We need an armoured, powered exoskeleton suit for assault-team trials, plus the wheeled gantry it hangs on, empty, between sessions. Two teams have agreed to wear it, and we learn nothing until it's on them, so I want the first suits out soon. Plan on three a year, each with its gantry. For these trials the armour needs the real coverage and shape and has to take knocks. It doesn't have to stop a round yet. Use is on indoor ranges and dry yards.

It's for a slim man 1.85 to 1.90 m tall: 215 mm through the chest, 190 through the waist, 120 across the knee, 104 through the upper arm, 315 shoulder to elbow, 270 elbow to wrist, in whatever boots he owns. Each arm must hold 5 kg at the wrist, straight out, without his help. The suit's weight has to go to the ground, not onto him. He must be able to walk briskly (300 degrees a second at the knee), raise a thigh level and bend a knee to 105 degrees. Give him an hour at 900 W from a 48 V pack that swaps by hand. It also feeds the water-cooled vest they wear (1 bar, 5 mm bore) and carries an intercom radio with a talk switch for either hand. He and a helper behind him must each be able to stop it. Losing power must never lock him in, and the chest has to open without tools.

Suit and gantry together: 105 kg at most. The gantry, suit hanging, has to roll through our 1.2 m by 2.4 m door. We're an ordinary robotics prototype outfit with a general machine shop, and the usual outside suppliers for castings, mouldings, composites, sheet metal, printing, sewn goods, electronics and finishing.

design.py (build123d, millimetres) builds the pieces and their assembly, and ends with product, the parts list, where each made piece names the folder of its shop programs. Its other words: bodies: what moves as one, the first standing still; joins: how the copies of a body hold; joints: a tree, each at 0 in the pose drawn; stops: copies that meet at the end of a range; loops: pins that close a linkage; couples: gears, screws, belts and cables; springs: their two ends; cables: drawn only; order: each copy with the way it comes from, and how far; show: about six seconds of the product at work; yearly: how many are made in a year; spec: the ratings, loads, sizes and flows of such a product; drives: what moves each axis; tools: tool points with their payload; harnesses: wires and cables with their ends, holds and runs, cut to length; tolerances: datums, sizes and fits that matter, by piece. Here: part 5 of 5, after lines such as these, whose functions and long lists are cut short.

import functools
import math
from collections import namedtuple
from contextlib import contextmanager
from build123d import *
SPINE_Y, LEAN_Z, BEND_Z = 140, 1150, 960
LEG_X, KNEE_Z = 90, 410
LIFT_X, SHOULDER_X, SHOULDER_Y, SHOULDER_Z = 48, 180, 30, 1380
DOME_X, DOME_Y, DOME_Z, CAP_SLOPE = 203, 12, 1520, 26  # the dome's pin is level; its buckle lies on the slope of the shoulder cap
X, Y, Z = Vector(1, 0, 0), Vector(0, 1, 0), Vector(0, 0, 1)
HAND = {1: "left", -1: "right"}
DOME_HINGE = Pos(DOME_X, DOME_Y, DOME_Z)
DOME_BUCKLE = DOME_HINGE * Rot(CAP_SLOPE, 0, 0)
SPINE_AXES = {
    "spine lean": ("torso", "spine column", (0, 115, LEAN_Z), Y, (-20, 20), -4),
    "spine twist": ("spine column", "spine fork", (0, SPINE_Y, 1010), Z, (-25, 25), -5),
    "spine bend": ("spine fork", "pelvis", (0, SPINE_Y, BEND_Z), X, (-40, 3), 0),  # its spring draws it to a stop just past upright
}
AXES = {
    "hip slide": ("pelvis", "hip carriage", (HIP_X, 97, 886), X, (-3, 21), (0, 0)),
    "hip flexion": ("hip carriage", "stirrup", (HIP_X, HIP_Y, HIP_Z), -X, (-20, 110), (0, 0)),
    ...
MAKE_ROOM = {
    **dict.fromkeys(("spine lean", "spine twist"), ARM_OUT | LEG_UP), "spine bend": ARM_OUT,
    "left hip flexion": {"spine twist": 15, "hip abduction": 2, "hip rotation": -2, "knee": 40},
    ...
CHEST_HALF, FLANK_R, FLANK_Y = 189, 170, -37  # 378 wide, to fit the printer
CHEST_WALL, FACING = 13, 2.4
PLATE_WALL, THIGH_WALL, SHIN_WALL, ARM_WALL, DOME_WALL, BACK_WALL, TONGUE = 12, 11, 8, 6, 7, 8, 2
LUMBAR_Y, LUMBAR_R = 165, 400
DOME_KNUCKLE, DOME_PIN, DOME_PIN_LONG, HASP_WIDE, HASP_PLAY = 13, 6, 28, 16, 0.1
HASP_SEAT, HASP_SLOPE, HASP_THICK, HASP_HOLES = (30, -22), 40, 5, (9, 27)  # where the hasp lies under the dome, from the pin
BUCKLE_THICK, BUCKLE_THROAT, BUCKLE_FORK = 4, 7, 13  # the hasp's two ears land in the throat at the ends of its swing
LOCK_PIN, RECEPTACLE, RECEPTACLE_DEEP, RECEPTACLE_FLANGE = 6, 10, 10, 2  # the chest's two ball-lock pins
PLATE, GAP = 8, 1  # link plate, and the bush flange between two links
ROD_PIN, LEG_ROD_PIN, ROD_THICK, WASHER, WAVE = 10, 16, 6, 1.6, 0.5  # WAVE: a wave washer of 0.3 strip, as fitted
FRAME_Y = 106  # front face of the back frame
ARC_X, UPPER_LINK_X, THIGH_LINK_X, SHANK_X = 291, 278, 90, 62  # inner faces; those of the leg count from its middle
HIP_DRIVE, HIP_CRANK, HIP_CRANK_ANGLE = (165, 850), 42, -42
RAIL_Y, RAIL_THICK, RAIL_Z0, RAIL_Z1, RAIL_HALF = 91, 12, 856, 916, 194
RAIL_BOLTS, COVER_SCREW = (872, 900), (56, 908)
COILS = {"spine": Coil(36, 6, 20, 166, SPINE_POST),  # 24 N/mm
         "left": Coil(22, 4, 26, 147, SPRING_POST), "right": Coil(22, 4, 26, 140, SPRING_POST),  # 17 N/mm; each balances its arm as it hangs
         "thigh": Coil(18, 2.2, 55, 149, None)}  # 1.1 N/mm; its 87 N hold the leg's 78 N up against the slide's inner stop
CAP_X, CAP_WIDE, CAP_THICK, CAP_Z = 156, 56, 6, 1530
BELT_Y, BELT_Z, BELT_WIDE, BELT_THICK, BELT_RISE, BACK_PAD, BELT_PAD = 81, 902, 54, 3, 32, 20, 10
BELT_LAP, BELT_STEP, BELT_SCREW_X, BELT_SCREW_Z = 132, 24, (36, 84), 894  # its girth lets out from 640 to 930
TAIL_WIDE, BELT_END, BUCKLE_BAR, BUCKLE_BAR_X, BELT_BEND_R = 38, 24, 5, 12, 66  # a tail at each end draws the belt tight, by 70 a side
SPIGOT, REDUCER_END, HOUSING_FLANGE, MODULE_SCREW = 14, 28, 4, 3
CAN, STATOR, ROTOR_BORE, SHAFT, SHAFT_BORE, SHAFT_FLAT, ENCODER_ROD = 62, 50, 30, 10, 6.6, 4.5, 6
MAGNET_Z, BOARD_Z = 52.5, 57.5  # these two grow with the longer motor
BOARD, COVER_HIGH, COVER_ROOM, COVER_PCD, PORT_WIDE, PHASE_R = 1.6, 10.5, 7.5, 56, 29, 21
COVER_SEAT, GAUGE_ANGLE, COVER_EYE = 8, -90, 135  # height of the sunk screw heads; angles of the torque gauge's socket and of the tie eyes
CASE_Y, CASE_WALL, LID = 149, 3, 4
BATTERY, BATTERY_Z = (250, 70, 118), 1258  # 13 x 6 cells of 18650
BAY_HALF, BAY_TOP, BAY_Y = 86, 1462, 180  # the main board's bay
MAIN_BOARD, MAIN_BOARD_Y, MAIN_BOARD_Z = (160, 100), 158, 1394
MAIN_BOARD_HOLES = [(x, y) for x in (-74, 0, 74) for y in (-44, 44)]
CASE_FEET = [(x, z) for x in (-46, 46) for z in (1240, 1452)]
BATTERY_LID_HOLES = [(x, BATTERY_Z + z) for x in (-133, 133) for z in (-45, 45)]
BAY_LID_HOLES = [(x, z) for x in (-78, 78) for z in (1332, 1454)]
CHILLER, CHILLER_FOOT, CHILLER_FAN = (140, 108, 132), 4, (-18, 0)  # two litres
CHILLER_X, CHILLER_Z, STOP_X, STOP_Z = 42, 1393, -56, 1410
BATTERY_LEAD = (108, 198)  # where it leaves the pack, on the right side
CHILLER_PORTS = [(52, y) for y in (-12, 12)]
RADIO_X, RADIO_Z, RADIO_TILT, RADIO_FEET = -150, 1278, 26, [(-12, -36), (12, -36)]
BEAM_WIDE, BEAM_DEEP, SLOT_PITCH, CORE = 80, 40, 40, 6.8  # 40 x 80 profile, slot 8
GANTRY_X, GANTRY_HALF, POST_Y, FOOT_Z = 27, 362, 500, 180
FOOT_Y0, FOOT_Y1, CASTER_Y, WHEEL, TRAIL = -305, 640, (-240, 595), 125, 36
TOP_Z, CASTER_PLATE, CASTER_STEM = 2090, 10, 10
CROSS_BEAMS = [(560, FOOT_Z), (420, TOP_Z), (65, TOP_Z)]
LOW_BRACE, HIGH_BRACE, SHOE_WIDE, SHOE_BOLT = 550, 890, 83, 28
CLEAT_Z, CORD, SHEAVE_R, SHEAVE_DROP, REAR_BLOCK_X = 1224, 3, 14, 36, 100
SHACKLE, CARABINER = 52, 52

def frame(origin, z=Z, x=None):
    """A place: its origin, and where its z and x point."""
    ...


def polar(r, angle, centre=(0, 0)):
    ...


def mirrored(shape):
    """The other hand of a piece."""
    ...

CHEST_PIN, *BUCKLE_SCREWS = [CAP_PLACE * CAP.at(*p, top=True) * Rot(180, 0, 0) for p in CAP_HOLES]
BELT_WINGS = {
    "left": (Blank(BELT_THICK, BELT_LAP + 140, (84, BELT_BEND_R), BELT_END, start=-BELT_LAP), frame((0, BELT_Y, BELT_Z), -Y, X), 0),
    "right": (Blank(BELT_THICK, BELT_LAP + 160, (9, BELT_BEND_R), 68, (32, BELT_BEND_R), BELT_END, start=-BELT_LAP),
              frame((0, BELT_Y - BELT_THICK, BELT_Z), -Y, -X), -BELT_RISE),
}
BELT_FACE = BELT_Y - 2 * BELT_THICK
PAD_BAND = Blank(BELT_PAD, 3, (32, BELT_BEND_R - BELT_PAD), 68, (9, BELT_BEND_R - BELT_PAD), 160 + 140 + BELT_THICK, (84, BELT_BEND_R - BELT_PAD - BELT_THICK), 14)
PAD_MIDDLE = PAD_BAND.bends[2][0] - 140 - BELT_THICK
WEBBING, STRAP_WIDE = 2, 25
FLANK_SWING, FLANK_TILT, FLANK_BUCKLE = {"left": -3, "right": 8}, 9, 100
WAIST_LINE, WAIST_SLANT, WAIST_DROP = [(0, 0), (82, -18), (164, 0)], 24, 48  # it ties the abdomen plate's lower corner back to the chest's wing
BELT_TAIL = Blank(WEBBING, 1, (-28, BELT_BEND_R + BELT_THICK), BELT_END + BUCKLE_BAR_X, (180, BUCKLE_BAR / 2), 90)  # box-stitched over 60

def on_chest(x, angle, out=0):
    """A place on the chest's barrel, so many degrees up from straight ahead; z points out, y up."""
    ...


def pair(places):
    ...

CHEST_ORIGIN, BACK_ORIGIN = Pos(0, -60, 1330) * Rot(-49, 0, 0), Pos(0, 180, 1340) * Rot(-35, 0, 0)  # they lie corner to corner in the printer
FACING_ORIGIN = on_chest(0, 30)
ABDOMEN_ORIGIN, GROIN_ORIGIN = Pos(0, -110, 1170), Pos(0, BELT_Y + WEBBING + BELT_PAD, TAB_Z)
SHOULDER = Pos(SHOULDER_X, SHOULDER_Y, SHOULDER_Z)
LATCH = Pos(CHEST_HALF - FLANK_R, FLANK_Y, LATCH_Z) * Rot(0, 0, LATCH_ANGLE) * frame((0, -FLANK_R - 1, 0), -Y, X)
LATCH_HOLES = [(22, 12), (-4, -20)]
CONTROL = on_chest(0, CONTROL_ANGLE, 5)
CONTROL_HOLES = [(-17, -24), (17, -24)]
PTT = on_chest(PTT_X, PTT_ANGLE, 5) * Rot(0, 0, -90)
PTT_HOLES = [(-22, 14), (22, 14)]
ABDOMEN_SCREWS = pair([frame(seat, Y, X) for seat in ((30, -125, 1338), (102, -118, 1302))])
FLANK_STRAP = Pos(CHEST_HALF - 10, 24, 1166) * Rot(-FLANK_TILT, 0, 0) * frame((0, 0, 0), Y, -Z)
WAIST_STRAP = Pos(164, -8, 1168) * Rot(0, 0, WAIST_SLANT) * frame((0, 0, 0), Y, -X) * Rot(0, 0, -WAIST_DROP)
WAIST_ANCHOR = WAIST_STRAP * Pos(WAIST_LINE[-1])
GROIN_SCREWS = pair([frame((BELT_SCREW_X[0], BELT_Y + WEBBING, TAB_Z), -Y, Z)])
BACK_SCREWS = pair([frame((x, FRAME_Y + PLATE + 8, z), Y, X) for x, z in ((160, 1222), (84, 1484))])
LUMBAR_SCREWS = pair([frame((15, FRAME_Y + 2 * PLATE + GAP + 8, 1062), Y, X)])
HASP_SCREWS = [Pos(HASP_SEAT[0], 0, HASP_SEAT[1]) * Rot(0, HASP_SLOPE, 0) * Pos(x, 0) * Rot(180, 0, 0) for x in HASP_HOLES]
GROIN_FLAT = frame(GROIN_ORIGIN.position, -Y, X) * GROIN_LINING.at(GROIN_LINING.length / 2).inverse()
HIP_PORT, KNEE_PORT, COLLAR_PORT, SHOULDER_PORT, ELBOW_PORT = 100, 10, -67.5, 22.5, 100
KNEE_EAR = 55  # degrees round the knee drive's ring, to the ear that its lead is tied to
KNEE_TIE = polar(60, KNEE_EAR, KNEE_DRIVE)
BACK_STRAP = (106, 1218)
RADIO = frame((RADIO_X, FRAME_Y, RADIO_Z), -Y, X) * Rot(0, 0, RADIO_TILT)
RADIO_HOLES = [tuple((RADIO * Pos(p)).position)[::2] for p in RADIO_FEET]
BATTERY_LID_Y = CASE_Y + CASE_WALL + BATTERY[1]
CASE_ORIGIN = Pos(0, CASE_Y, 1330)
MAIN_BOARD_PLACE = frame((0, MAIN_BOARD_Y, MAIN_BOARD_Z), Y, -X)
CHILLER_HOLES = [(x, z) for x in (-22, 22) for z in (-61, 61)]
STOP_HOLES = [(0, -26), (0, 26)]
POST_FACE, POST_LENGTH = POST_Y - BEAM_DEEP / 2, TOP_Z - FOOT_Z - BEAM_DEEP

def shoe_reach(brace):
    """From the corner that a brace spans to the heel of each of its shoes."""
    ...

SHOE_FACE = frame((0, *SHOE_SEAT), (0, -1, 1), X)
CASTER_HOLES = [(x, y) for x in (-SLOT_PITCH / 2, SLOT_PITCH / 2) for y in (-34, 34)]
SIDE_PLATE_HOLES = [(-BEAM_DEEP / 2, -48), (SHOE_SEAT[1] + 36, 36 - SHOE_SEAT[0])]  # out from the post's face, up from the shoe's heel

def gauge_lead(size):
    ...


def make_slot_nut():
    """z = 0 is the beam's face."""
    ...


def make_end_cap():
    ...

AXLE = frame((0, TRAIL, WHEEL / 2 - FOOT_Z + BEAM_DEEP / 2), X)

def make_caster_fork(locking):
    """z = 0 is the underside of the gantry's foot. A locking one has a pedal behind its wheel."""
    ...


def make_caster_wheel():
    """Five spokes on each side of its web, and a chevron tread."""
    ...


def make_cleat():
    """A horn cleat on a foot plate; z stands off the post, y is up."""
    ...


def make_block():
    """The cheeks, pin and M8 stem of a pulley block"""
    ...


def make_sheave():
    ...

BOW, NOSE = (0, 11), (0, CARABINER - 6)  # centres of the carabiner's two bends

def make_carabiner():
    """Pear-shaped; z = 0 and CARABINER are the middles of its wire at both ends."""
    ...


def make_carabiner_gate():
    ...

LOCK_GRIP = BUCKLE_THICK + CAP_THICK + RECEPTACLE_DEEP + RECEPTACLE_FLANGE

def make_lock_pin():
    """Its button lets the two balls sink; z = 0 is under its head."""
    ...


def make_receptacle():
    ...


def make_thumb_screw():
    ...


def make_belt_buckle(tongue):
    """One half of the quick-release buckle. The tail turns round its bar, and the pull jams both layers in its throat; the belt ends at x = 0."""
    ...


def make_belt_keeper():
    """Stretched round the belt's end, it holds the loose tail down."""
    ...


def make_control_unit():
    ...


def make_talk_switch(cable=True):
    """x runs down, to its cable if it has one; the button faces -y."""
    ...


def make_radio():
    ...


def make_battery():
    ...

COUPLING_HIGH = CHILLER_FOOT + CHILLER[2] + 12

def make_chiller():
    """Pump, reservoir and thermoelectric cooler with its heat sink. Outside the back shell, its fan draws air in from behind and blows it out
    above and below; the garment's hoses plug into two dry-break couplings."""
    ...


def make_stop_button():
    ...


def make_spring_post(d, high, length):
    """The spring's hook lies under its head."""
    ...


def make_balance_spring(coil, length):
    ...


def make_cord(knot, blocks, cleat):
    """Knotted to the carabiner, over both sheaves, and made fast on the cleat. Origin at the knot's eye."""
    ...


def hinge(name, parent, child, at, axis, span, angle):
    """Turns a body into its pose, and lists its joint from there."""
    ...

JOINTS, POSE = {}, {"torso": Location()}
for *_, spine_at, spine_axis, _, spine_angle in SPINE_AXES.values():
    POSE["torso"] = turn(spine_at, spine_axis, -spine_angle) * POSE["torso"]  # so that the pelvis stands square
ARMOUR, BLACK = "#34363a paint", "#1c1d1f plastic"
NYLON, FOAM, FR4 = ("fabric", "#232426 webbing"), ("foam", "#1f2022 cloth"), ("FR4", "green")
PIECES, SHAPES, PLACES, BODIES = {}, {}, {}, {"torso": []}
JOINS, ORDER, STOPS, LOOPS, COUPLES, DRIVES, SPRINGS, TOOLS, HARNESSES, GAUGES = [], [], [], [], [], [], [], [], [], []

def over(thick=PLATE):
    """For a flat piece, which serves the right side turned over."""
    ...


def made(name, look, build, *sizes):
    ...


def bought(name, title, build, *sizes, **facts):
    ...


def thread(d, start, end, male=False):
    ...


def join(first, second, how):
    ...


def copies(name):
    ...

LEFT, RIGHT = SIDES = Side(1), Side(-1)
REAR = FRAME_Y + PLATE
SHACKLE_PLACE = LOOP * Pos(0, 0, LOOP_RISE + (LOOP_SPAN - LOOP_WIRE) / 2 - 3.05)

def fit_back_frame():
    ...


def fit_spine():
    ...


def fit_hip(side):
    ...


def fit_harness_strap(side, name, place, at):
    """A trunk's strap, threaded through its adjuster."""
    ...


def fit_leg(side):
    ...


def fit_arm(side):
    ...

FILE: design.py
def fit_balance_spring(side, use, x, *anchors):
    """An extension spring between two posts. anchors: (link, y of its face, y of the hook, z)."""
    coil, ends = COILS[use], []
    d, length = coil.post, 12 if use == "spine" else PLATE
    for link, face, y, z in anchors:
        high = y - face + coil.wire // 2 + 3
        post = bought(f"Spring post {high}", f"spring anchor post M{d} x {high}", make_spring_post, d, high, length, material="alloy steel 42CrMo4",
                      finish="steel", threads=[thread(d, (0, 0, 0), (0, 0, -length), True)])
        side.put(post, link, frame((x, face, z), Y), travel=length + 4)
        ends.append([side.named(link), side.point(link, (x, y, z))])
    (link, first), (far_link, last) = ends
    slant = (last - first).normalized().Y
    start, end = d / 2 - (coil.outer / 2 - coil.wire) * slant, d / 2 + coil.outer / 2 * slant
    SPRING_LENGTH[use] = round((last - first).length - start - end, 2)
    name = made(f"Balance spring {use}", ("spring steel", "steel"), make_balance_spring, coil, SPRING_LENGTH[use])
    foot = frame(first, last - first) * Pos(0, 0, start)
    spring = LEFT.put(name, link, POSE[link].inverse() * foot, Y)
    SPRINGS.append({"copy": spring, "from": [link, foot.position], "to": [far_link, (foot * Pos(0, 0, SPRING_LENGTH[use])).position]})


# ---------------------------------------------------------------- assembly of equipment and armour
def fit_equipment():
    side, lid = LEFT, BAY_Y + LID
    feet = [frame((x, REAR, z), -Y) for x, z in CASE_FEET]
    battery_screws = [frame((x, BATTERY_LID_Y, z), Y) for x, z in BATTERY_LID_HOLES]
    bay_screws = [frame((x, BAY_Y, z), Y) for x, z in BAY_LID_HOLES]
    with side.group("equipment case", "torso", Y, 100):
        case = side.put("Equipment case", "torso", CASE_ORIGIN)
        side.inserts(case, "torso", feet)
        RIGHT.tie_mount("case", case, "torso", frame((74, CASE_Y, 1345), -Y, (-0.3, 0, -1)))
        side.inserts(case, "torso", battery_screws + bay_screws, 4, 6)
        side.inserts(case, "torso", [MAIN_BOARD_PLACE * Pos(p) for p in MAIN_BOARD_HOLES], 3, 4)
        side.put("Main board", "torso", MAIN_BOARD_PLACE)
        side.screws("Cap", 3, 6, "torso", [MAIN_BOARD_PLACE * Pos(*p, BOARD) for p in MAIN_BOARD_HOLES])
    side.screws("Button", 5, 16, "torso", [place * Pos(0, 0, PLATE) for place in feet])
    battery = bought("Battery", "lithium-ion battery, 78 cells 13S6P, 48 V 20 Ah 40 A, with main switch, protection board, precharge and thermistor",
                     make_battery, finish="#2a4f8f plastic", grams=4400)
    side.put(battery, "torso", Pos(0, BATTERY_LID_Y - BATTERY[1] / 2, BATTERY_Z), Y, 90)
    side.put("Battery lid", "torso", frame((0, BATTERY_LID_Y + LID, BATTERY_Z), -Y, X), Y)
    side.put("Bay lid", "torso", frame((0, lid, MAIN_BOARD_Z), -Y, X), Y)
    side.screws("Button", 4, 10, "torso", [place * Pos(0, 0, LID) for place in bay_screws])
    bought("Thumb screw", "knurled thumb screw DIN 464 M4 x 10", make_thumb_screw, material="stainless steel 303", finish="blackened steel",
           threads=[thread(4, (0, 0, 0), (0, 0, -10), True)])
    for place in battery_screws:
        side.put("Thumb screw", "torso", place * Pos(0, 0, LID), travel=12)
    chiller = bought("Chiller", "thermoelectric liquid chiller with pump and fan, 48 V 100 W", make_chiller, finish="#2b2d30 paint", grams=1700)
    button = bought("Stop button", "emergency stop button in its box, two break contacts", make_stop_button, finish="#c0281e plastic", grams=70)
    for name, x, z, holes in ((chiller, CHILLER_X, CHILLER_Z, CHILLER_HOLES), (button, STOP_X, STOP_Z, STOP_HOLES)):
        side.put(name, "torso", frame((x, lid, z), Y, X))
        side.screws("Button", 4, 8, "torso", [frame((x + u, lid + 4, z + v), Y) for u, v in holes])
    radio = bought("Radio", "intercom and radio unit with speaker and receiver for a wireless talk switch, 5 V 2 W", make_radio, finish="#55585c plastic", grams=110)
    side.put(radio, "torso", RADIO)
    side.screws("Button", 4, 12, "torso", [frame((x, FRAME_Y - 4, z), -Y) for x, z in RADIO_HOLES])
    join(side.put("Back pad", "torso", frame((0, FRAME_Y, 1345), -Y, X)), side.found["Back frame"], "glue")
    place = frame((BACK_STRAP[0], FRAME_Y, BACK_STRAP[1]), -Y, -Z)
    for side in SIDES:
        side.put("Back strap", "torso", place, travel=12, swap=over(WEBBING))
        side.on_washers("Button", 5, 10, "torso", [place * Pos(0, 0, WEBBING)])


def fit_belt():
    side = LEFT
    side.put("Belt spacer", "pelvis", Pos(0, RAIL_Y, BELT_SCREW_Z), -Y, 20)
    with side.group("groin plate", "pelvis", -Y, 20):
        plate = side.put("Groin plate", "pelvis", GROIN_ORIGIN)
        side.inserts(plate, "pelvis", GROIN_SCREWS)
        join(side.put("Groin lining", "pelvis", GROIN_FLAT, -Y, 20), plate, "glue")
        for place in GROIN_SCREWS:
            side.put("Groin tab", "pelvis", place)
            side.on_washers("Button", 5, 10, "pelvis", [place * Pos(0, 0, WEBBING)])
    for hand, name in (("left", "Buckle tongue"), ("right", "Buckle frame")):
        wing, place, rise = BELT_WINGS[hand]
        belt, end = side.put(f"Belt {hand}", "pelvis", place, -Y, 20), place * wing.at(wing.length, rise) * over(0)
        bought(name, f"quick-release belt clip {name.lower()} {TAIL_WIDE} mm, with adjuster bar", make_belt_buckle, hand == "left",
               material="aluminium 7075-T6", finish="aluminium")
        with side.group(f"belt end {hand}", "pelvis", -Z):
            buckle, root = side.put(name, "pelvis", end), end * BELT_TAIL.at(BELT_TAIL.bends[1][0] - BUCKLE_BAR_X).inverse()
            join(buckle, join(side.put("Belt tail", "pelvis", root, in_place="threaded"), belt, "sew"), "clamp")
    keeper = bought("Belt keeper", f"elastic keeper loop for a {BELT_WIDE} mm belt", make_belt_keeper, material="fabric", finish=NYLON[1])
    join(side.put(keeper, "pelvis", end * Pos(-BELT_END / 2, 0), in_place="threaded"), belt, "sew")  # on the right wing
    side.on_washers("Button", 5, 25, "pelvis", pair([frame((x, BELT_FACE, BELT_SCREW_Z), -Y) for x in BELT_SCREW_X]))
    band = frame((0, BELT_FACE, BELT_Z), -Y, X) * PAD_BAND.at(PAD_MIDDLE).inverse()
    join(side.put("Belt pad", "pelvis", band, -Y, 20), belt, "glue")  # hook and loop


def fit_chest():
    with LEFT.group("chest", "torso", Vector(0, *polar(1, 182 + CAP_SLOPE)), 220):
        shell = LEFT.put("Chest shell", "torso", CHEST_ORIGIN)
        join(LEFT.put("Chest facing", "torso", FACING_ORIGIN), shell, "glue")
        control = bought("Control unit", "radio and suit control unit, stop button with two break contacts, and two keys, 5 V", make_control_unit,
                         finish="#4a4d51 plastic", grams=70)
        units = [(LEFT, control, CONTROL, CONTROL_HOLES)]
        for side in SIDES:
            title = "wireless push-to-talk switch with button cell" if side is LEFT else "push-to-talk switch with lead and plug"
            switch = bought(f"Talk switch {side.hand}", f"{title}, {side.hand} hand", (lambda: make_talk_switch(False)) if side.sign > 0 else
                            lambda: mirrored(make_talk_switch()), finish="#4a4d51 plastic", grams=55)
            units.append((side, switch, PTT, PTT_HOLES))
            bought("Receptacle", f"flanged receptacle for {LOCK_PIN} mm ball-lock pins", make_receptacle, material="stainless steel 303", finish="stainless steel")
            join(side.put("Receptacle", "torso", CHEST_PIN, -Plane(CHEST_PIN).z_dir, 25), shell, "glue")
            side.inserts(shell, "torso", [FLANK_STRAP, WAIST_STRAP, *[place * Pos(0, 0, -PLATE_WALL - 10) for place in ABDOMEN_SCREWS[:2]]])
            side.inserts(shell, "torso", [LATCH * Pos(p) for p in LATCH_HOLES], 4, 6)
            side.put("Latch plate", "torso", LATCH)
            side.put("Latch bar", "torso", LATCH * frame((*LATCH_HOLES[0], 7), Z, Vector(LATCH_HOLES[1]) - Vector(LATCH_HOLES[0])))
            side.screws("Button", 4, 16, "torso", [LATCH * Pos(*p, 9) for p in LATCH_HOLES], "stainless steel")
            fit_harness_strap(side, "Flank strap", FLANK_STRAP * Rot(0, 0, -FLANK_SWING[side.hand]), Pos(FLANK_BUCKLE, 0))
            side.on_washers("Button", 5, 10, "torso", [FLANK_STRAP * Pos(0, 0, WEBBING)])
        for side, name, seat, holes in units:
            side.inserts(shell, "torso", [seat * Pos(p) for p in holes], 3, 4)
            side.put(name, "torso", seat)
            side.screws("Button", 3, 10, "torso", [seat * Pos(*p, 6) for p in holes])
        with LEFT.group("abdomen", "torso", Y, 40):
            LEFT.inserts(LEFT.put("Abdomen plate", "torso", ABDOMEN_ORIGIN), "torso", pair([WAIST_ANCHOR]))
        LEFT.screws("Button", 5, 30, "torso", ABDOMEN_SCREWS)
        for side in SIDES:
            fit_harness_strap(side, "Waist strap", WAIST_STRAP, frame(Vector(WAIST_LINE[1]) * 0.65, Z, WAIST_LINE[1]))
            side.on_washers("Button", 5, 10, "torso", [end * Pos(0, 0, WEBBING) for end in (WAIST_STRAP, WAIST_ANCHOR)])
    for side in SIDES:
        side.put("Dome buckle", "torso", DOME_BUCKLE, travel=20)
        side.screws("Button", 5, 8, "torso", [place * Pos(0, 0, CAP_THICK + BUCKLE_THICK) for place in BUCKLE_SCREWS])
        pin = bought("Ball-lock pin", f"quick-release ball-lock pin {LOCK_PIN} x {LOCK_GRIP}", make_lock_pin, material="stainless steel 303", finish="stainless steel")
        join(side.put(pin, "torso", CHEST_PIN * Pos(0, 0, CAP_THICK + BUCKLE_THICK), travel=LOCK_GRIP + 7), side.found["Receptacle"], "snap")


def fit_covers():
    LEFT.put("Pelvis cover", "pelvis", Pos(0, *HIP_DRIVE), Y, 130)
    LEFT.screws("Button", 5, 16, "pelvis", pair([frame((COVER_SCREW[0], RAIL_Y + RAIL_THICK + 6, COVER_SCREW[1]), Y)]))
    for side in SIDES:
        side.tie_mount("cover", "Pelvis cover-1", "pelvis", Pos(104, 136, 920))
    LEFT.put("Back shell", "torso", BACK_ORIGIN, Y, 150)
    LEFT.screws("Button", 5, 16, "torso", BACK_SCREWS)
    LEFT.put("Lumbar plate", "spine column", Pos(0, LUMBAR_Y, LEAN_Z), Y, 110)
    LEFT.screws("Button", 5, 16, "spine column", LUMBAR_SCREWS)


def fit_domes():
    """The arm lifts a dome, and its weight brings it back, between two stops in its buckle."""
    for side in SIDES:
        buckle = side.found["Dome buckle"]
        with side.group("dome", "dome", X, 140):
            dome = side.put("Shoulder dome", "dome", SHOULDER)
            side.inserts(dome, "dome", [DOME_HINGE * place for place in HASP_SCREWS], 4, 6)
            hasp = side.put("Dome hasp", "dome", DOME_HINGE, Plane(DOME_HINGE * HASP_SCREWS[0]).z_dir, 20)
            side.screws("Button", 4, 10, "dome", [DOME_HINGE * place * Pos(0, 0, HASP_THICK) for place in HASP_SCREWS])
        side.dowel(buckle, "torso", DOME_HINGE * frame((0, 0, 0), -Y), DOME_PIN, DOME_PIN_LONG, DOME_PIN_LONG / 2)
        side.passive("dome", hasp, buckle)


# ---------------------------------------------------------------- assembly of the gantry
def fit_brace(side, name, length, x, z, up):
    """A brace with its two shoes, in the corner of a post and the beam at height z; up is 1 above that beam, -1 below."""
    corner, reach = Vector(x, POST_FACE, z + up * BEAM_DEEP / 2), shoe_reach(length)
    shoes = [frame(corner - Y * reach, Z * up, -X * up), frame(corner + Z * up * reach, -Y, X * up)]
    with side.group(f"{name} {x}", "gantry", X, 100):
        side.put(name, "gantry", shoes[1] * SHOE_FACE)
        if up < 0:
            for way in (1, -1):
                spot = shoes[1].position + Vector(way * BEAM_WIDE / 2, -SIDE_PLATE_HOLES[1][0], SIDE_PLATE_HOLES[1][1])
                side.put("Slot nut", "gantry", frame(spot, X * way, (0, 1, 1)), Vector(0, 1, -1), 70)
        for shoe in shoes:
            side.put("Brace shoe", "gantry", shoe, -Plane(shoe * SHOE_FACE).z_dir)
            side.screws("Cap", 8, 25, "gantry", [shoe * SHOE_FACE * Pos(way * SLOT_PITCH / 2, 0, -8) * Rot(180, 0, 0) for way in (1, -1)])
    side.on_washers("Cap", 10, 55, "gantry", [shoe * Pos(0, SHOE_BOLT, -BEAM_DEEP) * Rot(180, 0, 0) for shoe in shoes])
    return shoes[1].position


def fit_gantry_side(side, outward):
    x, under, slots = GANTRY_X + outward * GANTRY_HALF, FOOT_Z - BEAM_DEEP / 2, (-SLOT_PITCH / 2, SLOT_PITCH / 2)
    side.put("Gantry foot", "gantry", frame((x, FOOT_Y0, FOOT_Z), Y, X))
    for y in CASTER_Y:
        plate, end = Pos(x, y, under), Y * math.copysign(1, y)
        for p in sorted(CASTER_HOLES, key=lambda p: p[1] * y):
            side.put("Slot nut", "gantry", plate * Pos(p) * Rot(180, 0, 0), end, 120)
        side.put("Caster plate", "gantry", plate * Rot(180, 0, 0))
        side.screws("Button", 8, 20, "gantry", [plate * Pos(*p, -CASTER_PLATE) * Rot(180, 0, 0) for p in CASTER_HOLES])
        name = "Locking caster" if y > 0 else "Caster"
        title, stem = f"swivel {name.lower()} 125 mm, M{CASTER_STEM} stem", thread(CASTER_STEM, (0, 0, -CASTER_PLATE), (0, 0, 0), True)
        side.put(bought(f"{name} fork", title, make_caster_fork, y > 0, finish="#1c1d1f paint", grams=500, threads=[stem]), "gantry", plate, -Z, 20)
        side.put(bought(f"{name} wheel", title, make_caster_wheel, finish="#9a9a94 plastic", grams=350), "gantry", plate * AXLE)
        side.together()
    side.put("Gantry post", "gantry", Pos(x, POST_Y, under + BEAM_DEEP))
    side.on_washers("Cap", 8, 60, "gantry", [frame((x + u, POST_Y, under), -Z) for u in slots])
    cleat = frame((x - outward * BEAM_WIDE / 2, POST_Y, CLEAT_Z), X * -outward, Y * -outward)
    plate_z = TOP_Z - BEAM_DEEP / 2 - shoe_reach(HIGH_BRACE) + SIDE_PLATE_HOLES[0][1]
    for place in [cleat * Pos(0, -52), cleat * Pos(0, 52), *[frame((x + way * BEAM_WIDE / 2, POST_Y, plate_z), X * way, Y) for way in (1, -1)]]:
        side.put("Slot nut", "gantry", place, Z, 920)
    side.put(bought("Cleat", "horn cleat 85 mm on a foot plate", make_cleat, material="PA6", finish=BLACK), "gantry", cleat)
    side.screws("Button", 8, 16, "gantry", [cleat * Pos(0, v, 5) for v in (-52, 52)])
    side.put("Gantry arm", "gantry", frame((x, FOOT_Y0, TOP_Z), Y, X), Z)
    side.on_washers("Cap", 8, 60, "gantry", [Pos(x + u, POST_Y, TOP_Z + BEAM_DEEP / 2) for u in slots])
    fit_brace(side, "Low brace", LOW_BRACE, x, FOOT_Z, 1)
    fit_brace(side, "High brace", HIGH_BRACE, x, TOP_Z, -1)
    (u0, v0), (u1, v1) = SIDE_PLATE_HOLES
    for way in (1, -1):
        plate = frame((x + way * BEAM_WIDE / 2, POST_Y, plate_z), X * way, (0, u0 - u1, v1 - v0))
        holes = [plate * Pos(u, 0) for u in (0, math.dist(*SIDE_PLATE_HOLES))]
        for hole in holes:
            side.put("Washer M8", "gantry", hole)
        side.put("Side plate", "gantry", plate * Pos(0, 0, WASHER))
        side.screws("Button", 8, 16, "gantry", [hole * Pos(0, 0, WASHER + 5) for hole in holes])
    cap = bought("End cap", "end cap for 40 x 80 profile", make_end_cap, material="PA6", finish=BLACK)
    for name, z, far in (("Gantry foot", FOOT_Z, FOOT_Y1), ("Gantry arm", TOP_Z, POST_Y + BEAM_DEEP)):
        for place in (frame((x, FOOT_Y0, z), -Y, X), frame((x, far, z), Y, X)):
            join(side.put(cap, "gantry", place), side.found[name], "press")


def fit_gantry():
    side = LEFT
    bought("Slot nut", "T-slot nut M8, slot 8", make_slot_nut, material="mild steel S235", finish="zinc steel", threads=[thread(8, (0, 0, -1), (0, 0, -11.5))])
    for outward in (-1, 1):
        face = GANTRY_X + outward * (GANTRY_HALF + BEAM_WIDE / 2)
        with side.group(f"gantry side {outward}", "gantry", X * outward):
            fit_gantry_side(side, outward)
        for y, z in CROSS_BEAMS:
            if outward < 0:
                side.put("Cross beam", "gantry", frame((face + BEAM_WIDE, y, z), X, Y))
            side.on_washers("Cap", 8, 100, "gantry", [frame((face, y + way * SLOT_PITCH / 2, z), X * outward) for way in (1, -1)])
        for block in line_places(RIGHT)[2] + line_places(LEFT)[2] if outward < 0 else ():
            side.put("Slot nut", "gantry", frame(block.position, -Z, Y), X, 520)


def line_places(side):
    """Carabiner, knot, blocks and cleat of the line above one shoulder."""
    carabiner = side.place("torso", SHACKLE_PLACE * Pos(0, 0, SHACKLE - 4.55))
    knot = carabiner * Pos(0, 0, CARABINER)
    cleat = Vector(GANTRY_X + side.sign * (GANTRY_HALF - BEAM_WIDE / 2 - 12), POST_Y, CLEAT_Z)
    rear, front = (Vector(GANTRY_X + side.sign * x, y + SLOT_PITCH / 2, z - BEAM_DEEP / 2) for x, (y, z) in zip((REAR_BLOCK_X, CAP_X + 6), CROSS_BEAMS[1:]))
    return carabiner, knot, [frame(spot, Z, rear - front) for spot in (front, rear)], cleat


def fit_lines():
    title = "pulley block 32 mm, M8 stem"
    bought("Block", title, make_block, finish="stainless steel", grams=70, threads=[thread(8, (0, 0, 0), (0, 0, 11), True)])
    bought("Sheave", title, make_sheave, finish=BLACK, grams=8)
    for side, cleat_copy in zip(SIDES, ("Cleat-2", "Cleat-1")):
        carabiner, knot, blocks, cleat = line_places(side)
        for block in blocks:
            LEFT.put("Block", "gantry", block, -Z, 14)
            LEFT.put("Sheave", "gantry", block * frame((0, 0, -SHEAVE_DROP), Y))
            LEFT.together()
        for name, build in (("Carabiner", make_carabiner), ("Carabiner gate", make_carabiner_gate)):
            bought(name, "snap hook 5 x 57", build, material="stainless steel 316", finish="stainless steel")
        bow = Plane(carabiner * Pos(0, *BOW))
        hook = LEFT.put("Carabiner", "gantry", carabiner, turn={"at": bow.origin, "axis": bow.y_dir, "angle": 128}, path=[bow.z_dir * 40])
        join(hook, side.found["Shackle"], "linked")
        LEFT.put("Carabiner gate", "gantry", carabiner, bow.y_dir, 15)  # it comes with the hook and springs shut
        cord = bought(f"Cord {side.hand}", f"polyester cord {CORD} mm, {side.hand} line", make_cord, knot, blocks, cleat, material="fabric", finish="#d8283c fabric")
        cord = LEFT.put(cord, "gantry", Pos(knot.position), in_place="tied")
        join(cord, hook, "tie")
        join(cord, cleat_copy, "tie")


SPRING_LENGTH = {}
for axis_name, axis_row in SPINE_AXES.items():
    hinge(axis_name, *axis_row)
for each in SIDES:
    for axis_name, (*axis_row, axis_angles) in AXES.items():
        each.hinge(axis_name, *axis_row, axis_angles[each.sign < 0])
    hanging = {n: row[-1] for n, row in SPINE_AXES.items()} | {n: row[-1][each.sign < 0] for n, row in AXES.items()}
    for axis_name in hanging:
        if others := MAKE_ROOM.get(axis_name, MAKE_ROOM.get(each.named(axis_name))):
            JOINTS[each.named(axis_name)].setdefault("after", {}).update({each.named(n): a - hanging[n] for n, a in others.items()})
JOINTS["left hip flexion"]["after"] |= {n: a for n, a in JOINTS["spine twist"]["after"].items() if n != "left hip flexion"}
fit_gantry()
with LEFT.group("suit", "torso", -Y, 600):
    fit_back_frame()
    fit_spine()
    for fit in (fit_hip, fit_leg, fit_arm):
        for each in SIDES:
            fit(each)
    fit_equipment()
    fit_belt()
    fit_covers()
    fit_chest()
    fit_domes()
fit_lines()


# ---------------------------------------------------------------- wiring
# 48 V    battery, 30 A main fuse. Behind a master switch, each limb has its own switch and fuse: 10 A a leg, 7.5 A an arm.
#         The chiller has a switch and a 3 A fuse. From 56.5 V a chopper burns what the drives give back.
# 5 V     1 A converter on the main board, for radio and control unit. 3.3 V from it for controller, inertial sensor and CAN.
# 12 V    0.6 A converter on each driver board, for its gates. A second converter makes 3.3 V of it for controller, encoders, torque gauge and CAN.
# Each motor's pins are soldered into its driver board, which carries both encoders and a temperature sensor; the reducer's torque gauge
# plugs into it. One braided lead a drive brings 48 V and CAN: main board - shoulder abduction - shoulder flexion - elbow, and
# main board - hip - knee. Each has two wires a pole.
# Both stop buttons have two contacts: one loop opens the master switch, the other the limb switches, and the controller reads each back.
# No drive has a holding brake, which would lock the wearer in. Without power each driver shorts its motor, and the joint sinks slowly.
CAN_PAIR, POWER_PINS = [("CAN_H", "1", "yellow"), ("CAN_L", "4", "green")], [(2, 3), (5, 6)]
GAUGE_LEAD = 36
CHEST = "Chest shell-1"  # leads are taped to its inside
FREE_LENGTHS = {"Shoulder feed": [212], "Shoulder loop": [193, 51], "Elbow lead": [128, 280], "Hip feed": [120, 80, 175, 230],
                "Knee lead": [114, 116, 360, 150], "Battery lead": [85], "Chiller lead": [70], "Stop lead": [60], "Radio lead": [100, 156],
                "Neck lead": [95, 105], "Control lead": [75, 135, 170], "Talk lead": [135, 160, 180]}


def lead(side, name, after, first, last, *way, cover=None, **contents):
    """A harness of one run. way: points as (link, point), and ties as (link, point, direction, copy)."""
    lengths, holds = iter(FREE_LENGTHS.get(name, [0] * 9)), {}
    via = ["a", next(lengths)]
    for link, point, *tie in way:
        if tie:
            holds[f"tie {len(holds) + 1}"] = {**({"by": "tape", "on": tie[1]} if tie[1] == CHEST else {"tie": tie[1]}),
                                              "at": side.point(link, point), "along": side.way(link, tie[0])}
        via += [f"tie {len(holds)}", next(lengths)] if tie else [side.point(link, point)]
    run = {"via": [*via, "b"], "cover": cover} if cover else [*via, "b"]
    HARNESSES.append({"name": f"{name} {side.hand}" if cover == "braid" else name, "after": after, "ends": {"a": first, "b": last},
                      "holds": holds, "runs": [run], **contents})


def on_board(ref, **facts):
    return {"board": "Main board-1", "ref": ref, **facts}


def on_unit(side, copy, by, at, out, **facts):
    return {"on": copy, "by": by, "at": side.point("torso", at), "out": side.way("torso", out), **facts}


def wire_limbs(side):
    found, ties, order = side.found, side.ties, ("J1", "J2")[::side.sign]
    socket = lambda joint, k: {"board": found[joint], "ref": order[k], "keyed": "both sockets of a drive carry the same bus"}

    def bus(name, after, first, last, *way, limb=None):
        nets = {"CAN_H": f"{limb}_H>CAN_H", "CAN_L": f"{limb}_L>CAN_L", "+48V": f"48V_{limb}_{side.hand[0].upper()}>+48V"} if limb else {}
        gauge, amps = (18, 5) if name in ("Hip feed", "Knee lead") else (20, 3)
        lead(side, name, after, first, last, *way, cover="braid",
             wires=[[nets.get(net, net), f"a.{pin}", f"b.{pin}", f"AWG{gauge} {colour} silicone", amps]
                    for pins in POWER_PINS for net, pin, colour in zip(("+48V", "GND"), pins, ("red", "black"))],
             cables=[{"kind": "2x0.14 twisted flex cable", "d": 2.4, "from": "a", "to": "b",
                      "cores": [[nets.get(net, net), pin, pin, colour, 0.05] for net, pin, colour in CAN_PAIR]}])

    arm, leg = (on_board(ref, keyed="coloured sleeve") for ref in (("J2", "J3") if side is LEFT else ("J4", "J5")))
    bus("Shoulder feed", "Bay lid-1", arm, socket("shoulder abduction", 0),
        ("torso", (112, 168, 1385)), ("torso", (126, 174, 1345)), ("collar", (150, 181, 1312)), ("collar", (184, 184, 1304)), limb="ARM")
    bus("Shoulder loop", "Bay lid-1", socket("shoulder abduction", 1), socket("shoulder flexion", 0),
        ("collar", (214, 178, 1314)), ("collar", (236, 139, 1302)), ("shoulder arc", (236, 102, 1335)),
        ties["arc"], ("shoulder arc", (237, 90, 1395)))
    bus("Elbow lead", "Bay lid-1", socket("shoulder flexion", 1), socket("elbow", 0),
        ("shoulder arc", (231, 82, 1392)), ("shoulder arc", (230, 74, 1360)),
        ("shoulder arc", (233, *polar(CAN / 2 + 6, SHOULDER_PORT - COVER_EYE, (SHOULDER_Y, SHOULDER_Z))), -Y, found["shoulder cover"]),
        ("upper arm", (228, -12, 1326)), ("upper arm", (226, 16, 1302)), ("upper arm", (224, 80, 1298)))
    bus("Hip feed", "Bay lid-1", leg, socket("hip flexion", 1),
        ("torso", (106, 152, 1368)), ("torso", (102, 134, 1335)), ties["blade"], ties["waist"],
        ("torso", (56, 134, 1155)), ("spine column", (27, 119, 1085), -Z, "Spine column-1"), ("spine column", (44, 130, 1000)),
        ("pelvis", (30, 146, 925)), limb="LEG")
    bus("Knee lead", ties["cover"][-1], socket("hip flexion", 0), socket("knee", 1),
        ("pelvis", (34, 156, 918)), ("pelvis", (56, 144, 928)), ties["cover"],
        ("pelvis", (146, 126, 932)), ties["hip"],
        ("hip carriage", (176, 116, 830)), ("thigh", (190, 140, 795)), ("thigh", (186, 168, 752)),
        ("thigh", (LEG_X + THIGH_LINK_X + PLATE / 2, *polar(12, KNEE_EAR, KNEE_TIE)), (0, *polar(1, KNEE_EAR - 90)), found["Thigh link"]),
        ("thigh", (170, 240, 690)), ("thigh", (136, 244, 674)))


def wire_gauge(joint, size, seat, case, board):
    """From the reducer's torque gauge, through the housing's flange and along the motor to its driver."""
    at = lambda z: (seat * Pos(*gauge_lead(size), z)).position
    cores = [("+3V3", "red"), ("GAUGE_P", "green"), ("GAUGE_N", "white"), ("GND", "black")]
    HARNESSES.append({"name": f"Gauge lead {joint}", "after": board,
                      "ends": {"a": {"on": case, "by": "lead", "at": at(REDUCER_END), "out": Plane(seat).z_dir, "pitch": 0.8},
                               "b": {"board": board, "ref": "J4", "fitted_in_place": True}},
                      "runs": [{"via": ["a", GAUGE_LEAD + size.longer, at(BOARD_Z - 6), "b"], "cover": "twisted"}],
                      "wires": [[net, f"a.{pin}", f"b.{pin}", f"AWG30 {colour} PTFE", 0.01] for pin, (net, colour) in enumerate(cores, 1)]})

def wire_equipment():
    lid, cores = BAY_Y + LID, lambda *rows: [[net, str(k), str(k), colour, amps] for k, (net, colour, amps) in enumerate(rows, 1)]
    lead(RIGHT, "Battery lead", "Battery-1", on_board("J1"), on_unit(RIGHT, "Battery-1", "XT60", (*BATTERY_LEAD, BATTERY_Z + BATTERY[2] / 2), Z),
         ("torso", (122, 180, 1368)), wires=[["GND", "a.1", "b.1", "AWG12 black silicone", 23], ["VBAT", "a.2", "b.2", "AWG12 red silicone", 23]])
    lead(LEFT, "Chiller lead", "Chiller-1", on_board("J6", out=LEFT.way("torso", X)),
         on_unit(LEFT, "Chiller-1", "lead", (CHILLER_X + CHILLER[0] / 2 - 12, lid + 14, CHILLER_Z - CHILLER[1] / 2), -Z),
         ("torso", (104, 176, 1334)), cover="twisted",
         wires=[["CHILLER_RETURN", "a.1", "b.1", "AWG20 black silicone", 2.1], ["CHILLER", "a.2", "b.2", "AWG20 red silicone", 2.1]])
    lead(LEFT, "Stop lead", "Stop button-1", on_board("J7"), on_unit(LEFT, "Stop button-1", "lead", (STOP_X - 17, lid + 14, STOP_Z + 12), -X),
         ("torso", (-96, 180, 1426)), cover="twisted",
         wires=[[net, f"a.{pin}", f"b.{pin}", f"AWG24 {colour}", 0.01]
                for pin, (net, colour) in enumerate((("STOP_A", "orange"), ("STOP_B", "grey"), ("HALT_A", "violet"), ("HALT_B", "blue")), 1)])
    lead(RIGHT, "Radio lead", "Radio-1", on_board("J9"), on_unit(LEFT, "Radio-1", "lead", (RADIO * Pos(20, -20, 10)).position, Plane(RADIO).x_dir),
         ("torso", (100, 152, 1406)), ("torso", (86, 142, 1378)), RIGHT.ties["case"], ("torso", (58, 126, 1286)), ("torso", (78, 100, 1278)),
         cables=[{"kind": "4x0.14 cable", "d": 3.9, "from": "a", "to": "b",
                  "cores": cores(("+5V", "red", 0.4), ("GND", "black", 0.4), ("RADIO_TX", "white", 0.01), ("RADIO_RX", "green", 0.01))}])
    control = [{"kind": "8x0.08 cable", "d": 3.6, "from": "a", "to": "b", "cores": cores(
        ("+5V", "red", 0.05), ("GND", "black", 0.05), ("STOP_B", "grey", 0.01), ("STOP_C", "orange", 0.01), ("KEY_1", "white", 0.01), ("KEY_2", "green", 0.01),
        ("HALT_B", "blue", 0.01), ("HALT_C", "violet", 0.01))}]
    taped = -CHEST_WALL - 2.5
    neck = lambda out, **facts: {"on": "Back frame-1", "by": "JST SM 8", "at": LEFT.point("torso", (104, 99, 1499)), "out": LEFT.way("torso", out), **facts}
    lead(LEFT, "Neck lead", "Radio-1", on_board("J8"), neck(-X, mates="Control lead.a"),
         ("torso", (102, 148, 1424)), ("torso", (92, 126, 1444)), LEFT.ties["neck"], ("torso", (44, 114, 1488)), ("torso", (60, 97, 1497)), cables=control)
    lead(LEFT, "Control lead", "@chest left", neck(X, mates="Neck lead.b"),
         on_unit(LEFT, "Control unit-1", "mould", (CONTROL * Pos(54, 0, 7)).position, X),
         *[("torso", place.position, Plane(place).x_dir, CHEST) for place in (on_chest(129, 77, taped) * Rot(0, 0, -90), on_chest(92, 49, taped) * Rot(0, 0, 190))],
         *[("torso", on_chest(*spot).position) for spot in ((44, 52, -14), (44, 53, 6), (72, 47, 8))],
         cables=control)
    talk = [{"kind": "4x0.14 cable", "d": 4.5, "from": "a", "to": "b",
             "cores": cores(("MIC", "white", 0.01), ("EAR", "green", 0.05), ("TALK", "red", 0.01), ("COMMON", "black", 0.05))}]
    switch = lambda side: on_unit(side, f"Talk switch {side.hand}-1", "mould", (PTT * Pos(43, 0, 9)).position, Plane(PTT).x_dir)
    lead(RIGHT, "Talk lead", "@chest left", switch(RIGHT), on_unit(RIGHT, "Radio-1", "push-pull 4", (-RADIO_X, FRAME_Y - 15, RADIO_Z - 28), -Z),
         *[("torso", p) for p in ((68, -176, 1318), (78, -162, 1290), (100, -140, 1284))],
         ("torso", on_chest(124, 1.5, taped).position, Plane(on_chest(124, 1.5)).x_dir, CHEST), ("torso", (152, -104, 1272)),
         ("torso", (CHEST_HALF + taped, FLANK_Y, 1215), (0, 1, -0.5), CHEST), ("torso", (160, 20, 1192)), ("torso", (140, 76, 1192)), cables=talk)


for each in SIDES:
    wire_limbs(each)
for gauge in GAUGES:
    wire_gauge(*gauge)
wire_equipment()


def draw_cord(d, link, *points):
    points = [LEFT.point(link, point) for point in points]
    ways = [(after - before).normalized() for before, after in zip(points[:1] + points, points[1:] + points[-1:])]
    return {"d": d, "finish": "black fabric", "through": [[link, point, way] for point, way in zip(points, ways)]}


CORDS = [
    draw_cord(3, "pelvis", (-178, 98, 866), (-212, 96, 850), (-226, 94, 822), (-208, 96, 814), (-192, 100, 840), (-204, 104, 858), (-240, 104, 848)),
    draw_cord(3, "pelvis", (-240, 110, 842), (-214, 110, 866), (-190, 108, 850), (-184, 104, 815), (-180, 102, 785)),
    draw_cord(5, "pelvis", (-274, 60, 906), (-279, 61, 872), (-278, 62, 835), (-276, 62, 810)),
    draw_cord(16, "pelvis", (-276, 62, 810), (-273, 62, 775)),  # its end is whipped into a pull
    draw_cord(3, "pelvis", (-22, 78, 838), (-16, 78, 765), (4, 78, 705), (36, 78, 652)),
    draw_cord(9, "pelvis", (-21, 76, 716), (-18, 76, 700)),  # stopper knots
    draw_cord(9, "pelvis", (-16, 76, 684), (-14, 76, 668)),
    draw_cord(3, "pelvis", (-34, 77, 772), (-24, 76, 730), (-16, 76, 684), (-12, 76, 654)),
    draw_cord(3, "torso", (-173, 104, 1216), (-202, 80, 1180), (-212, 70, 1120), (-204, 70, 1050), (-196, 66, 990)),
    draw_cord(3, "torso", (-168, 102, 1212), (-160, 90, 1130), (-186, 60, 1070), (-200, 30, 1045)),
    draw_cord(3, "torso", (-150, 102, 1212), (-146, 90, 1120), (-176, 60, 1055), (-196, 30, 1035)),
]


def posture(seconds, spine=(0, 0, 0), **sides):
    move = dict(zip(SPINE_AXES, spine))
    move.update({f"{hand} {axis}": sides.get(hand, {}).get(axis, 0) for hand in HAND.values() for axis in AXES})
    return {"move": move, "seconds": seconds}


STEP = {"hip slide": 12, "thigh slide": 56, "hip flexion": 56, "hip abduction": 5, "hip rotation": -6, "knee": 72, "ankle flexion": 53, "shoulder abduction": 6, "shoulder flexion": -8,
        "elbow": 12, "dome": 6}
SWING = {"ankle flexion": 15, "ankle roll": -8, "shoulder abduction": 6, "shoulder flexion": 28, "elbow": 66, "dome": 20}
LIFT = {"hip slide": 12, "thigh slide": 26, "hip flexion": 22, "hip abduction": 5, "hip rotation": -6, "knee": 40, "ankle flexion": 51, "shoulder lift": 6, "shoulder abduction": 26,
        "shoulder flexion": 72, "shoulder rotation": -14, "elbow": 36, "dome": 71}
SHOW = [posture(1.4, left=STEP, right=SWING), posture(1.6, left=SWING, right=STEP), posture(1.8, (3, 10, -6), left=LIFT, right=LIFT), posture(1.6)]

if __name__ == "__main__":
    assembly = Compound(children=[
        *copies("Gantry foot"),  # Gantry foot
        *copies("Slot nut"),  # Slot nut
        *copies("Caster plate"),  # Caster plate
        *copies("Button screw M8x20"),  # Button screw M8x20
        *copies("Caster fork"),  # Caster fork
        *copies("Caster wheel"),  # Caster wheel
        *copies("Locking caster fork"),  # Locking caster fork
        *copies("Locking caster wheel"),  # Locking caster wheel
        *copies("Gantry post"),  # Gantry post
        *copies("Washer M8"),  # Washer M8
        *copies("Cap screw M8x60"),  # Cap screw M8x60
        *copies("Cleat"),  # Cleat
        *copies("Button screw M8x16"),  # Button screw M8x16
        *copies("Gantry arm"),  # Gantry arm
        *copies("Low brace"),  # Low brace
        *copies("Brace shoe"),  # Brace shoe
        *copies("Cap screw M8x25"),  # Cap screw M8x25
        *copies("Washer M10"),  # Washer M10
        *copies("Cap screw M10x55"),  # Cap screw M10x55
        *copies("High brace"),  # High brace
        *copies("Side plate"),  # Side plate
        *copies("End cap"),  # End cap
        *copies("Cross beam"),  # Cross beam
        *copies("Cap screw M8x100"),  # Cap screw M8x100
        *copies("Back frame"),  # Back frame
        *copies("Dowel 6x16"),  # Dowel 6x16
        *copies("Thrust pad"),  # Thrust pad
        *copies("Tie mount"),  # Tie mount
        *copies("Shoulder fitting left"),  # Shoulder fitting left
        *copies("Button screw M8x14"),  # Button screw M8x14
        *copies("Shoulder cap left"),  # Shoulder cap left
        *copies("Lifting loop"),  # Lifting loop
        *copies("Shackle"),  # Shackle
        *copies("Thin nut M6"),  # Thin nut M6
        *copies("Lock nut M6"),  # Lock nut M6
        *copies("Shoulder fitting right"),  # Shoulder fitting right
        *copies("Shoulder cap right"),  # Shoulder cap right
        *copies("Pelvic rail"),  # Pelvic rail
        *copies("Spine lug"),  # Spine lug
        *copies("Bush 16x12"),  # Bush 16x12
        *copies("Countersunk screw M8x25"),  # Countersunk screw M8x25
        *copies("Spine fork"),  # Spine fork
        *copies("Pivot pin 16x35"),  # Pivot pin 16x35
        *copies("Dowel 4x14"),  # Dowel 4x14
        *copies("Plunger body"),  # Plunger body
        *copies("Plunger pin"),  # Plunger pin
        *copies("Spine column"),  # Spine column
        *copies("Bush 20x9"),  # Bush 20x9
        *copies("Bush 20x17"),  # Bush 20x17
        *copies("Swivel cap"),  # Swivel cap
        *copies("Wave washer 20"),  # Wave washer 20
        *copies("Thrust washer"),  # Thrust washer
        *copies("Shim"),  # Shim
        *copies("Pivot hub"),  # Pivot hub
        *copies("Countersunk screw M10x25"),  # Countersunk screw M10x25
        *copies("Spring post 27"),  # Spring post 27
        *copies("Balance spring spine"),  # Balance spring spine
        *copies("Roller carrier"),  # Roller carrier
        *copies("Rail liner"),  # Rail liner
        *copies("Guide sleeve"),  # Guide sleeve
        *copies("Shim guide"),  # Shim guide
        *copies("Carriage keeper"),  # Carriage keeper
        *copies("Hip mount left"),  # Hip mount left
        *copies("Drive housing 20"),  # Drive housing 20
        *copies("Bearing outer ring"),  # Bearing outer ring
        *copies("Bearing inner ring"),  # Bearing inner ring
        *copies("Stator 20"),  # Stator 20
        *copies("Rotor shaft 20"),  # Rotor shaft 20
        *copies("Rotor 20"),  # Rotor 20
        *copies("Encoder ring"),  # Encoder ring
        *copies("Wave generator 20 100"),  # Wave generator 20 100
        *copies("O-ring 20"),  # O-ring 20
        *copies("Reducer case 20 100"),  # Reducer case 20 100
        *copies("Flexspline 20 100"),  # Flexspline 20 100
        *copies("Cap screw M3x10"),  # Cap screw M3x10
        *copies("Encoder rod 20"),  # Encoder rod 20
        *copies("Encoder magnet"),  # Encoder magnet
        *copies("Driver board"),  # Driver board
        *copies("Drive cover"),  # Drive cover
        *copies("Cap screw M2.5x16"),  # Cap screw M2.5x16
        *copies("Cap screw M5x30"),  # Cap screw M5x30
        *copies("Hip crank"),  # Hip crank
        *copies("Button screw M6x12"),  # Button screw M6x12
        *copies("Hip rod"),  # Hip rod
        *copies("Bush 16x7"),  # Bush 16x7
        *copies("Wave washer 16"),  # Wave washer 16
        *copies("Pivot pin 16x7.5"),  # Pivot pin 16x7.5
        *copies("Cap screw M8x50"),  # Cap screw M8x50
        *copies("Stirrup left"),  # Stirrup left
        *copies("Pivot pin 16x36"),  # Pivot pin 16x36
        *copies("Roller spacer"),  # Roller spacer
        *copies("Roller inner ring"),  # Roller inner ring
        *copies("Roller"),  # Roller
        *copies("Button screw M6x20"),  # Button screw M6x20
        *copies("Hip guard left"),  # Hip guard left
        *copies("Button screw M4x14"),  # Button screw M4x14
        *copies("Swivel fork"),  # Swivel fork
        *copies("Hip mount right"),  # Hip mount right
        *copies("Stirrup right"),  # Stirrup right
        *copies("Hip guard right"),  # Hip guard right
        *copies("Thigh yoke left"),  # Thigh yoke left
        *copies("Washer M5"),  # Washer M5
        *copies("Button screw M5x8"),  # Button screw M5x8
        *copies("Thigh link"),  # Thigh link
        *copies("Knee crank"),  # Knee crank
        *copies("Shank link"),  # Shank link
        *copies("Knee rod"),  # Knee rod
        *copies("Crank guard left"),  # Crank guard left
        *copies("Button screw M5x16"),  # Button screw M5x16
        *copies("Bush 10x7"),  # Bush 10x7
        *copies("Bush 10x9"),  # Bush 10x9
        *copies("Thigh slider"),  # Thigh slider
        *copies("Wave washer 10"),  # Wave washer 10
        *copies("Pivot pin 10x7.5"),  # Pivot pin 10x7.5
        *copies("Pivot pin 10x9.5"),  # Pivot pin 10x9.5
        *copies("Balance spring thigh"),  # Balance spring thigh
        *copies("Ankle link"),  # Ankle link
        *copies("Button screw M6x16"),  # Button screw M6x16
        *copies("Thigh shell left"),  # Thigh shell left
        *copies("Insert M5"),  # Insert M5
        *copies("Insert M4"),  # Insert M4
        *copies("Buckle socket"),  # Buckle socket
        *copies("Button screw M5x10"),  # Button screw M5x10
        *copies("Buckle plug"),  # Buckle plug
        *copies("Thigh strap"),  # Thigh strap
        *copies("Strap plate"),  # Strap plate
        *copies("Button screw M4x10"),  # Button screw M4x10
        *copies("Limb pad"),  # Limb pad
        *copies("Button screw M5x20"),  # Button screw M5x20
        *copies("Shin shell left"),  # Shin shell left
        *copies("Shin strap"),  # Shin strap
        *copies("Knee plate left"),  # Knee plate left
        *copies("Button screw M5x25"),  # Button screw M5x25
        *copies("Heel yoke left"),  # Heel yoke left
        *copies("Heel spur"),  # Heel spur
        *copies("Heel tread"),  # Heel tread
        *copies("Instep strap"),  # Instep strap
        *copies("Ladder buckle"),  # Ladder buckle
        *copies("Thigh yoke right"),  # Thigh yoke right
        *copies("Crank guard right"),  # Crank guard right
        *copies("Thigh shell right"),  # Thigh shell right
        *copies("Shin shell right"),  # Shin shell right
        *copies("Knee plate right"),  # Knee plate right
        *copies("Heel yoke right"),  # Heel yoke right
        *copies("Collar link"),  # Collar link
        *copies("Shoulder arc"),  # Shoulder arc
        *copies("Dowel 6x12"),  # Dowel 6x12
        *copies("Stop guard left"),  # Stop guard left
        *copies("Drive housing 17"),  # Drive housing 17
        *copies("Stator 17"),  # Stator 17
        *copies("Rotor shaft 17"),  # Rotor shaft 17
        *copies("Rotor 17"),  # Rotor 17
        *copies("Wave generator 17 120"),  # Wave generator 17 120
        *copies("O-ring"),  # O-ring
        *copies("Reducer case 17 120"),  # Reducer case 17 120
        *copies("Flexspline 17 120"),  # Flexspline 17 120
        *copies("Encoder rod 17"),  # Encoder rod 17
        *copies("Cap screw M4x30"),  # Cap screw M4x30
        *copies("Shoulder hanger"),  # Shoulder hanger
        *copies("Countersunk screw M5x16"),  # Countersunk screw M5x16
        *copies("Elbow drive plate"),  # Elbow drive plate
        *copies("Arm barrel"),  # Arm barrel
        *copies("Upper arm link"),  # Upper arm link
        *copies("Bush 16x9"),  # Bush 16x9
        *copies("Countersunk screw M5x25"),  # Countersunk screw M5x25
        *copies("Wave generator 17 100"),  # Wave generator 17 100
        *copies("Reducer case 17 100"),  # Reducer case 17 100
        *copies("Flexspline 17 100"),  # Flexspline 17 100
        *copies("Elbow crank"),  # Elbow crank
        *copies("Elbow rod"),  # Elbow rod
        *copies("Upper arm shell left"),  # Upper arm shell left
        *copies("Cuff strap left"),  # Cuff strap left
        *copies("Button screw M5x12"),  # Button screw M5x12
        *copies("Thrust pad elbow"),  # Thrust pad elbow
        *copies("Forearm link left"),  # Forearm link left
        *copies("Wave washer 16 elbow"),  # Wave washer 16 elbow
        *copies("Thrust washer elbow"),  # Thrust washer elbow
        *copies("Shim elbow"),  # Shim elbow
        *copies("Pivot hub elbow"),  # Pivot hub elbow
        *copies("Countersunk screw M8x20"),  # Countersunk screw M8x20
        *copies("Forearm shell left"),  # Forearm shell left
        *copies("Spring post 28"),  # Spring post 28
        *copies("Spring post 19"),  # Spring post 19
        *copies("Balance spring left"),  # Balance spring left
        *copies("Stop guard right"),  # Stop guard right
        *copies("Upper arm shell right"),  # Upper arm shell right
        *copies("Cuff strap right"),  # Cuff strap right
        *copies("Forearm link right"),  # Forearm link right
        *copies("Forearm shell right"),  # Forearm shell right
        *copies("Balance spring right"),  # Balance spring right
        *copies("Equipment case"),  # Equipment case
        *copies("Insert M3"),  # Insert M3
        *copies("Main board"),  # Main board
        *copies("Cap screw M3x6"),  # Cap screw M3x6
        *copies("Battery"),  # Battery
        *copies("Battery lid"),  # Battery lid
        *copies("Bay lid"),  # Bay lid
        *copies("Thumb screw"),  # Thumb screw
        *copies("Chiller"),  # Chiller
        *copies("Button screw M4x8"),  # Button screw M4x8
        *copies("Stop button"),  # Stop button
        *copies("Radio"),  # Radio
        *copies("Button screw M4x12"),  # Button screw M4x12
        *copies("Back pad"),  # Back pad
        *copies("Back strap"),  # Back strap
        *copies("Belt spacer"),  # Belt spacer
        *copies("Groin plate"),  # Groin plate
        *copies("Groin lining"),  # Groin lining
        *copies("Groin tab"),  # Groin tab
        *copies("Belt left"),  # Belt left
        *copies("Buckle tongue"),  # Buckle tongue
        *copies("Belt tail"),  # Belt tail
        *copies("Belt right"),  # Belt right
        *copies("Buckle frame"),  # Buckle frame
        *copies("Belt keeper"),  # Belt keeper
        *copies("Belt pad"),  # Belt pad
        *copies("Pelvis cover"),  # Pelvis cover
        *copies("Back shell"),  # Back shell
        *copies("Lumbar plate"),  # Lumbar plate
        *copies("Chest shell"),  # Chest shell
        *copies("Chest facing"),  # Chest facing
        *copies("Receptacle"),  # Receptacle
        *copies("Latch plate left"),  # Latch plate left
        *copies("Latch bar"),  # Latch bar
        *copies("Button screw M4x16"),  # Button screw M4x16
        *copies("Harness adjuster"),  # Harness adjuster
        *copies("Flank strap"),  # Flank strap
        *copies("Latch plate right"),  # Latch plate right
        *copies("Control unit"),  # Control unit
        *copies("Button screw M3x10"),  # Button screw M3x10
        *copies("Talk switch left"),  # Talk switch left
        *copies("Talk switch right"),  # Talk switch right
        *copies("Abdomen plate"),  # Abdomen plate
        *copies("Button screw M5x30"),  # Button screw M5x30
        *copies("Waist strap"),  # Waist strap
        *copies("Dome buckle left"),  # Dome buckle left
        *copies("Ball-lock pin"),  # Ball-lock pin
        *copies("Dome buckle right"),  # Dome buckle right
        *copies("Shoulder dome left"),  # Shoulder dome left
        *copies("Dome hasp"),  # Dome hasp
        *copies("Dowel 6x28"),  # Dowel 6x28
        *copies("Shoulder dome right"),  # Shoulder dome right
        *copies("Block"),  # Block
        *copies("Sheave"),  # Sheave
        *copies("Carabiner"),  # Carabiner
        *copies("Carabiner gate"),  # Carabiner gate
        *copies("Cord left"),  # Cord left
        *copies("Cord right"),  # Cord right
    ])


COOLANT_IN, COOLANT_OUT = (LEFT.place("torso", frame((CHILLER_X, BAY_Y + LID, CHILLER_Z), Y, X) * Pos(*port, COUPLING_HIGH - 3)).position
                           for port in CHILLER_PORTS)
product = {
    "name": "Armoured powered exoskeleton on its gantry",
    "yearly": 3,
    "pieces": PIECES, "bodies": BODIES, "joins": JOINS, "joints": list(JOINTS.values()), "stops": STOPS, "loops": LOOPS,
    "couples": COUPLES, "springs": SPRINGS, "drives": DRIVES, "tools": TOOLS, "order": ORDER, "harnesses": HARNESSES, "cables": CORDS,
    "show": SHOW,
    "tolerances": {"together": [["Elbow drive plate", "Upper arm link"]]},  # their two dowel holes are reamed through both
    "spec": {"grams": 105000, "volts": 48, "watts": 900, "run_hours": 1,
             "flows": [{"of": "water", "bar": 1, "in": COOLANT_IN, "out": COOLANT_OUT, "bore": 5}]},
}
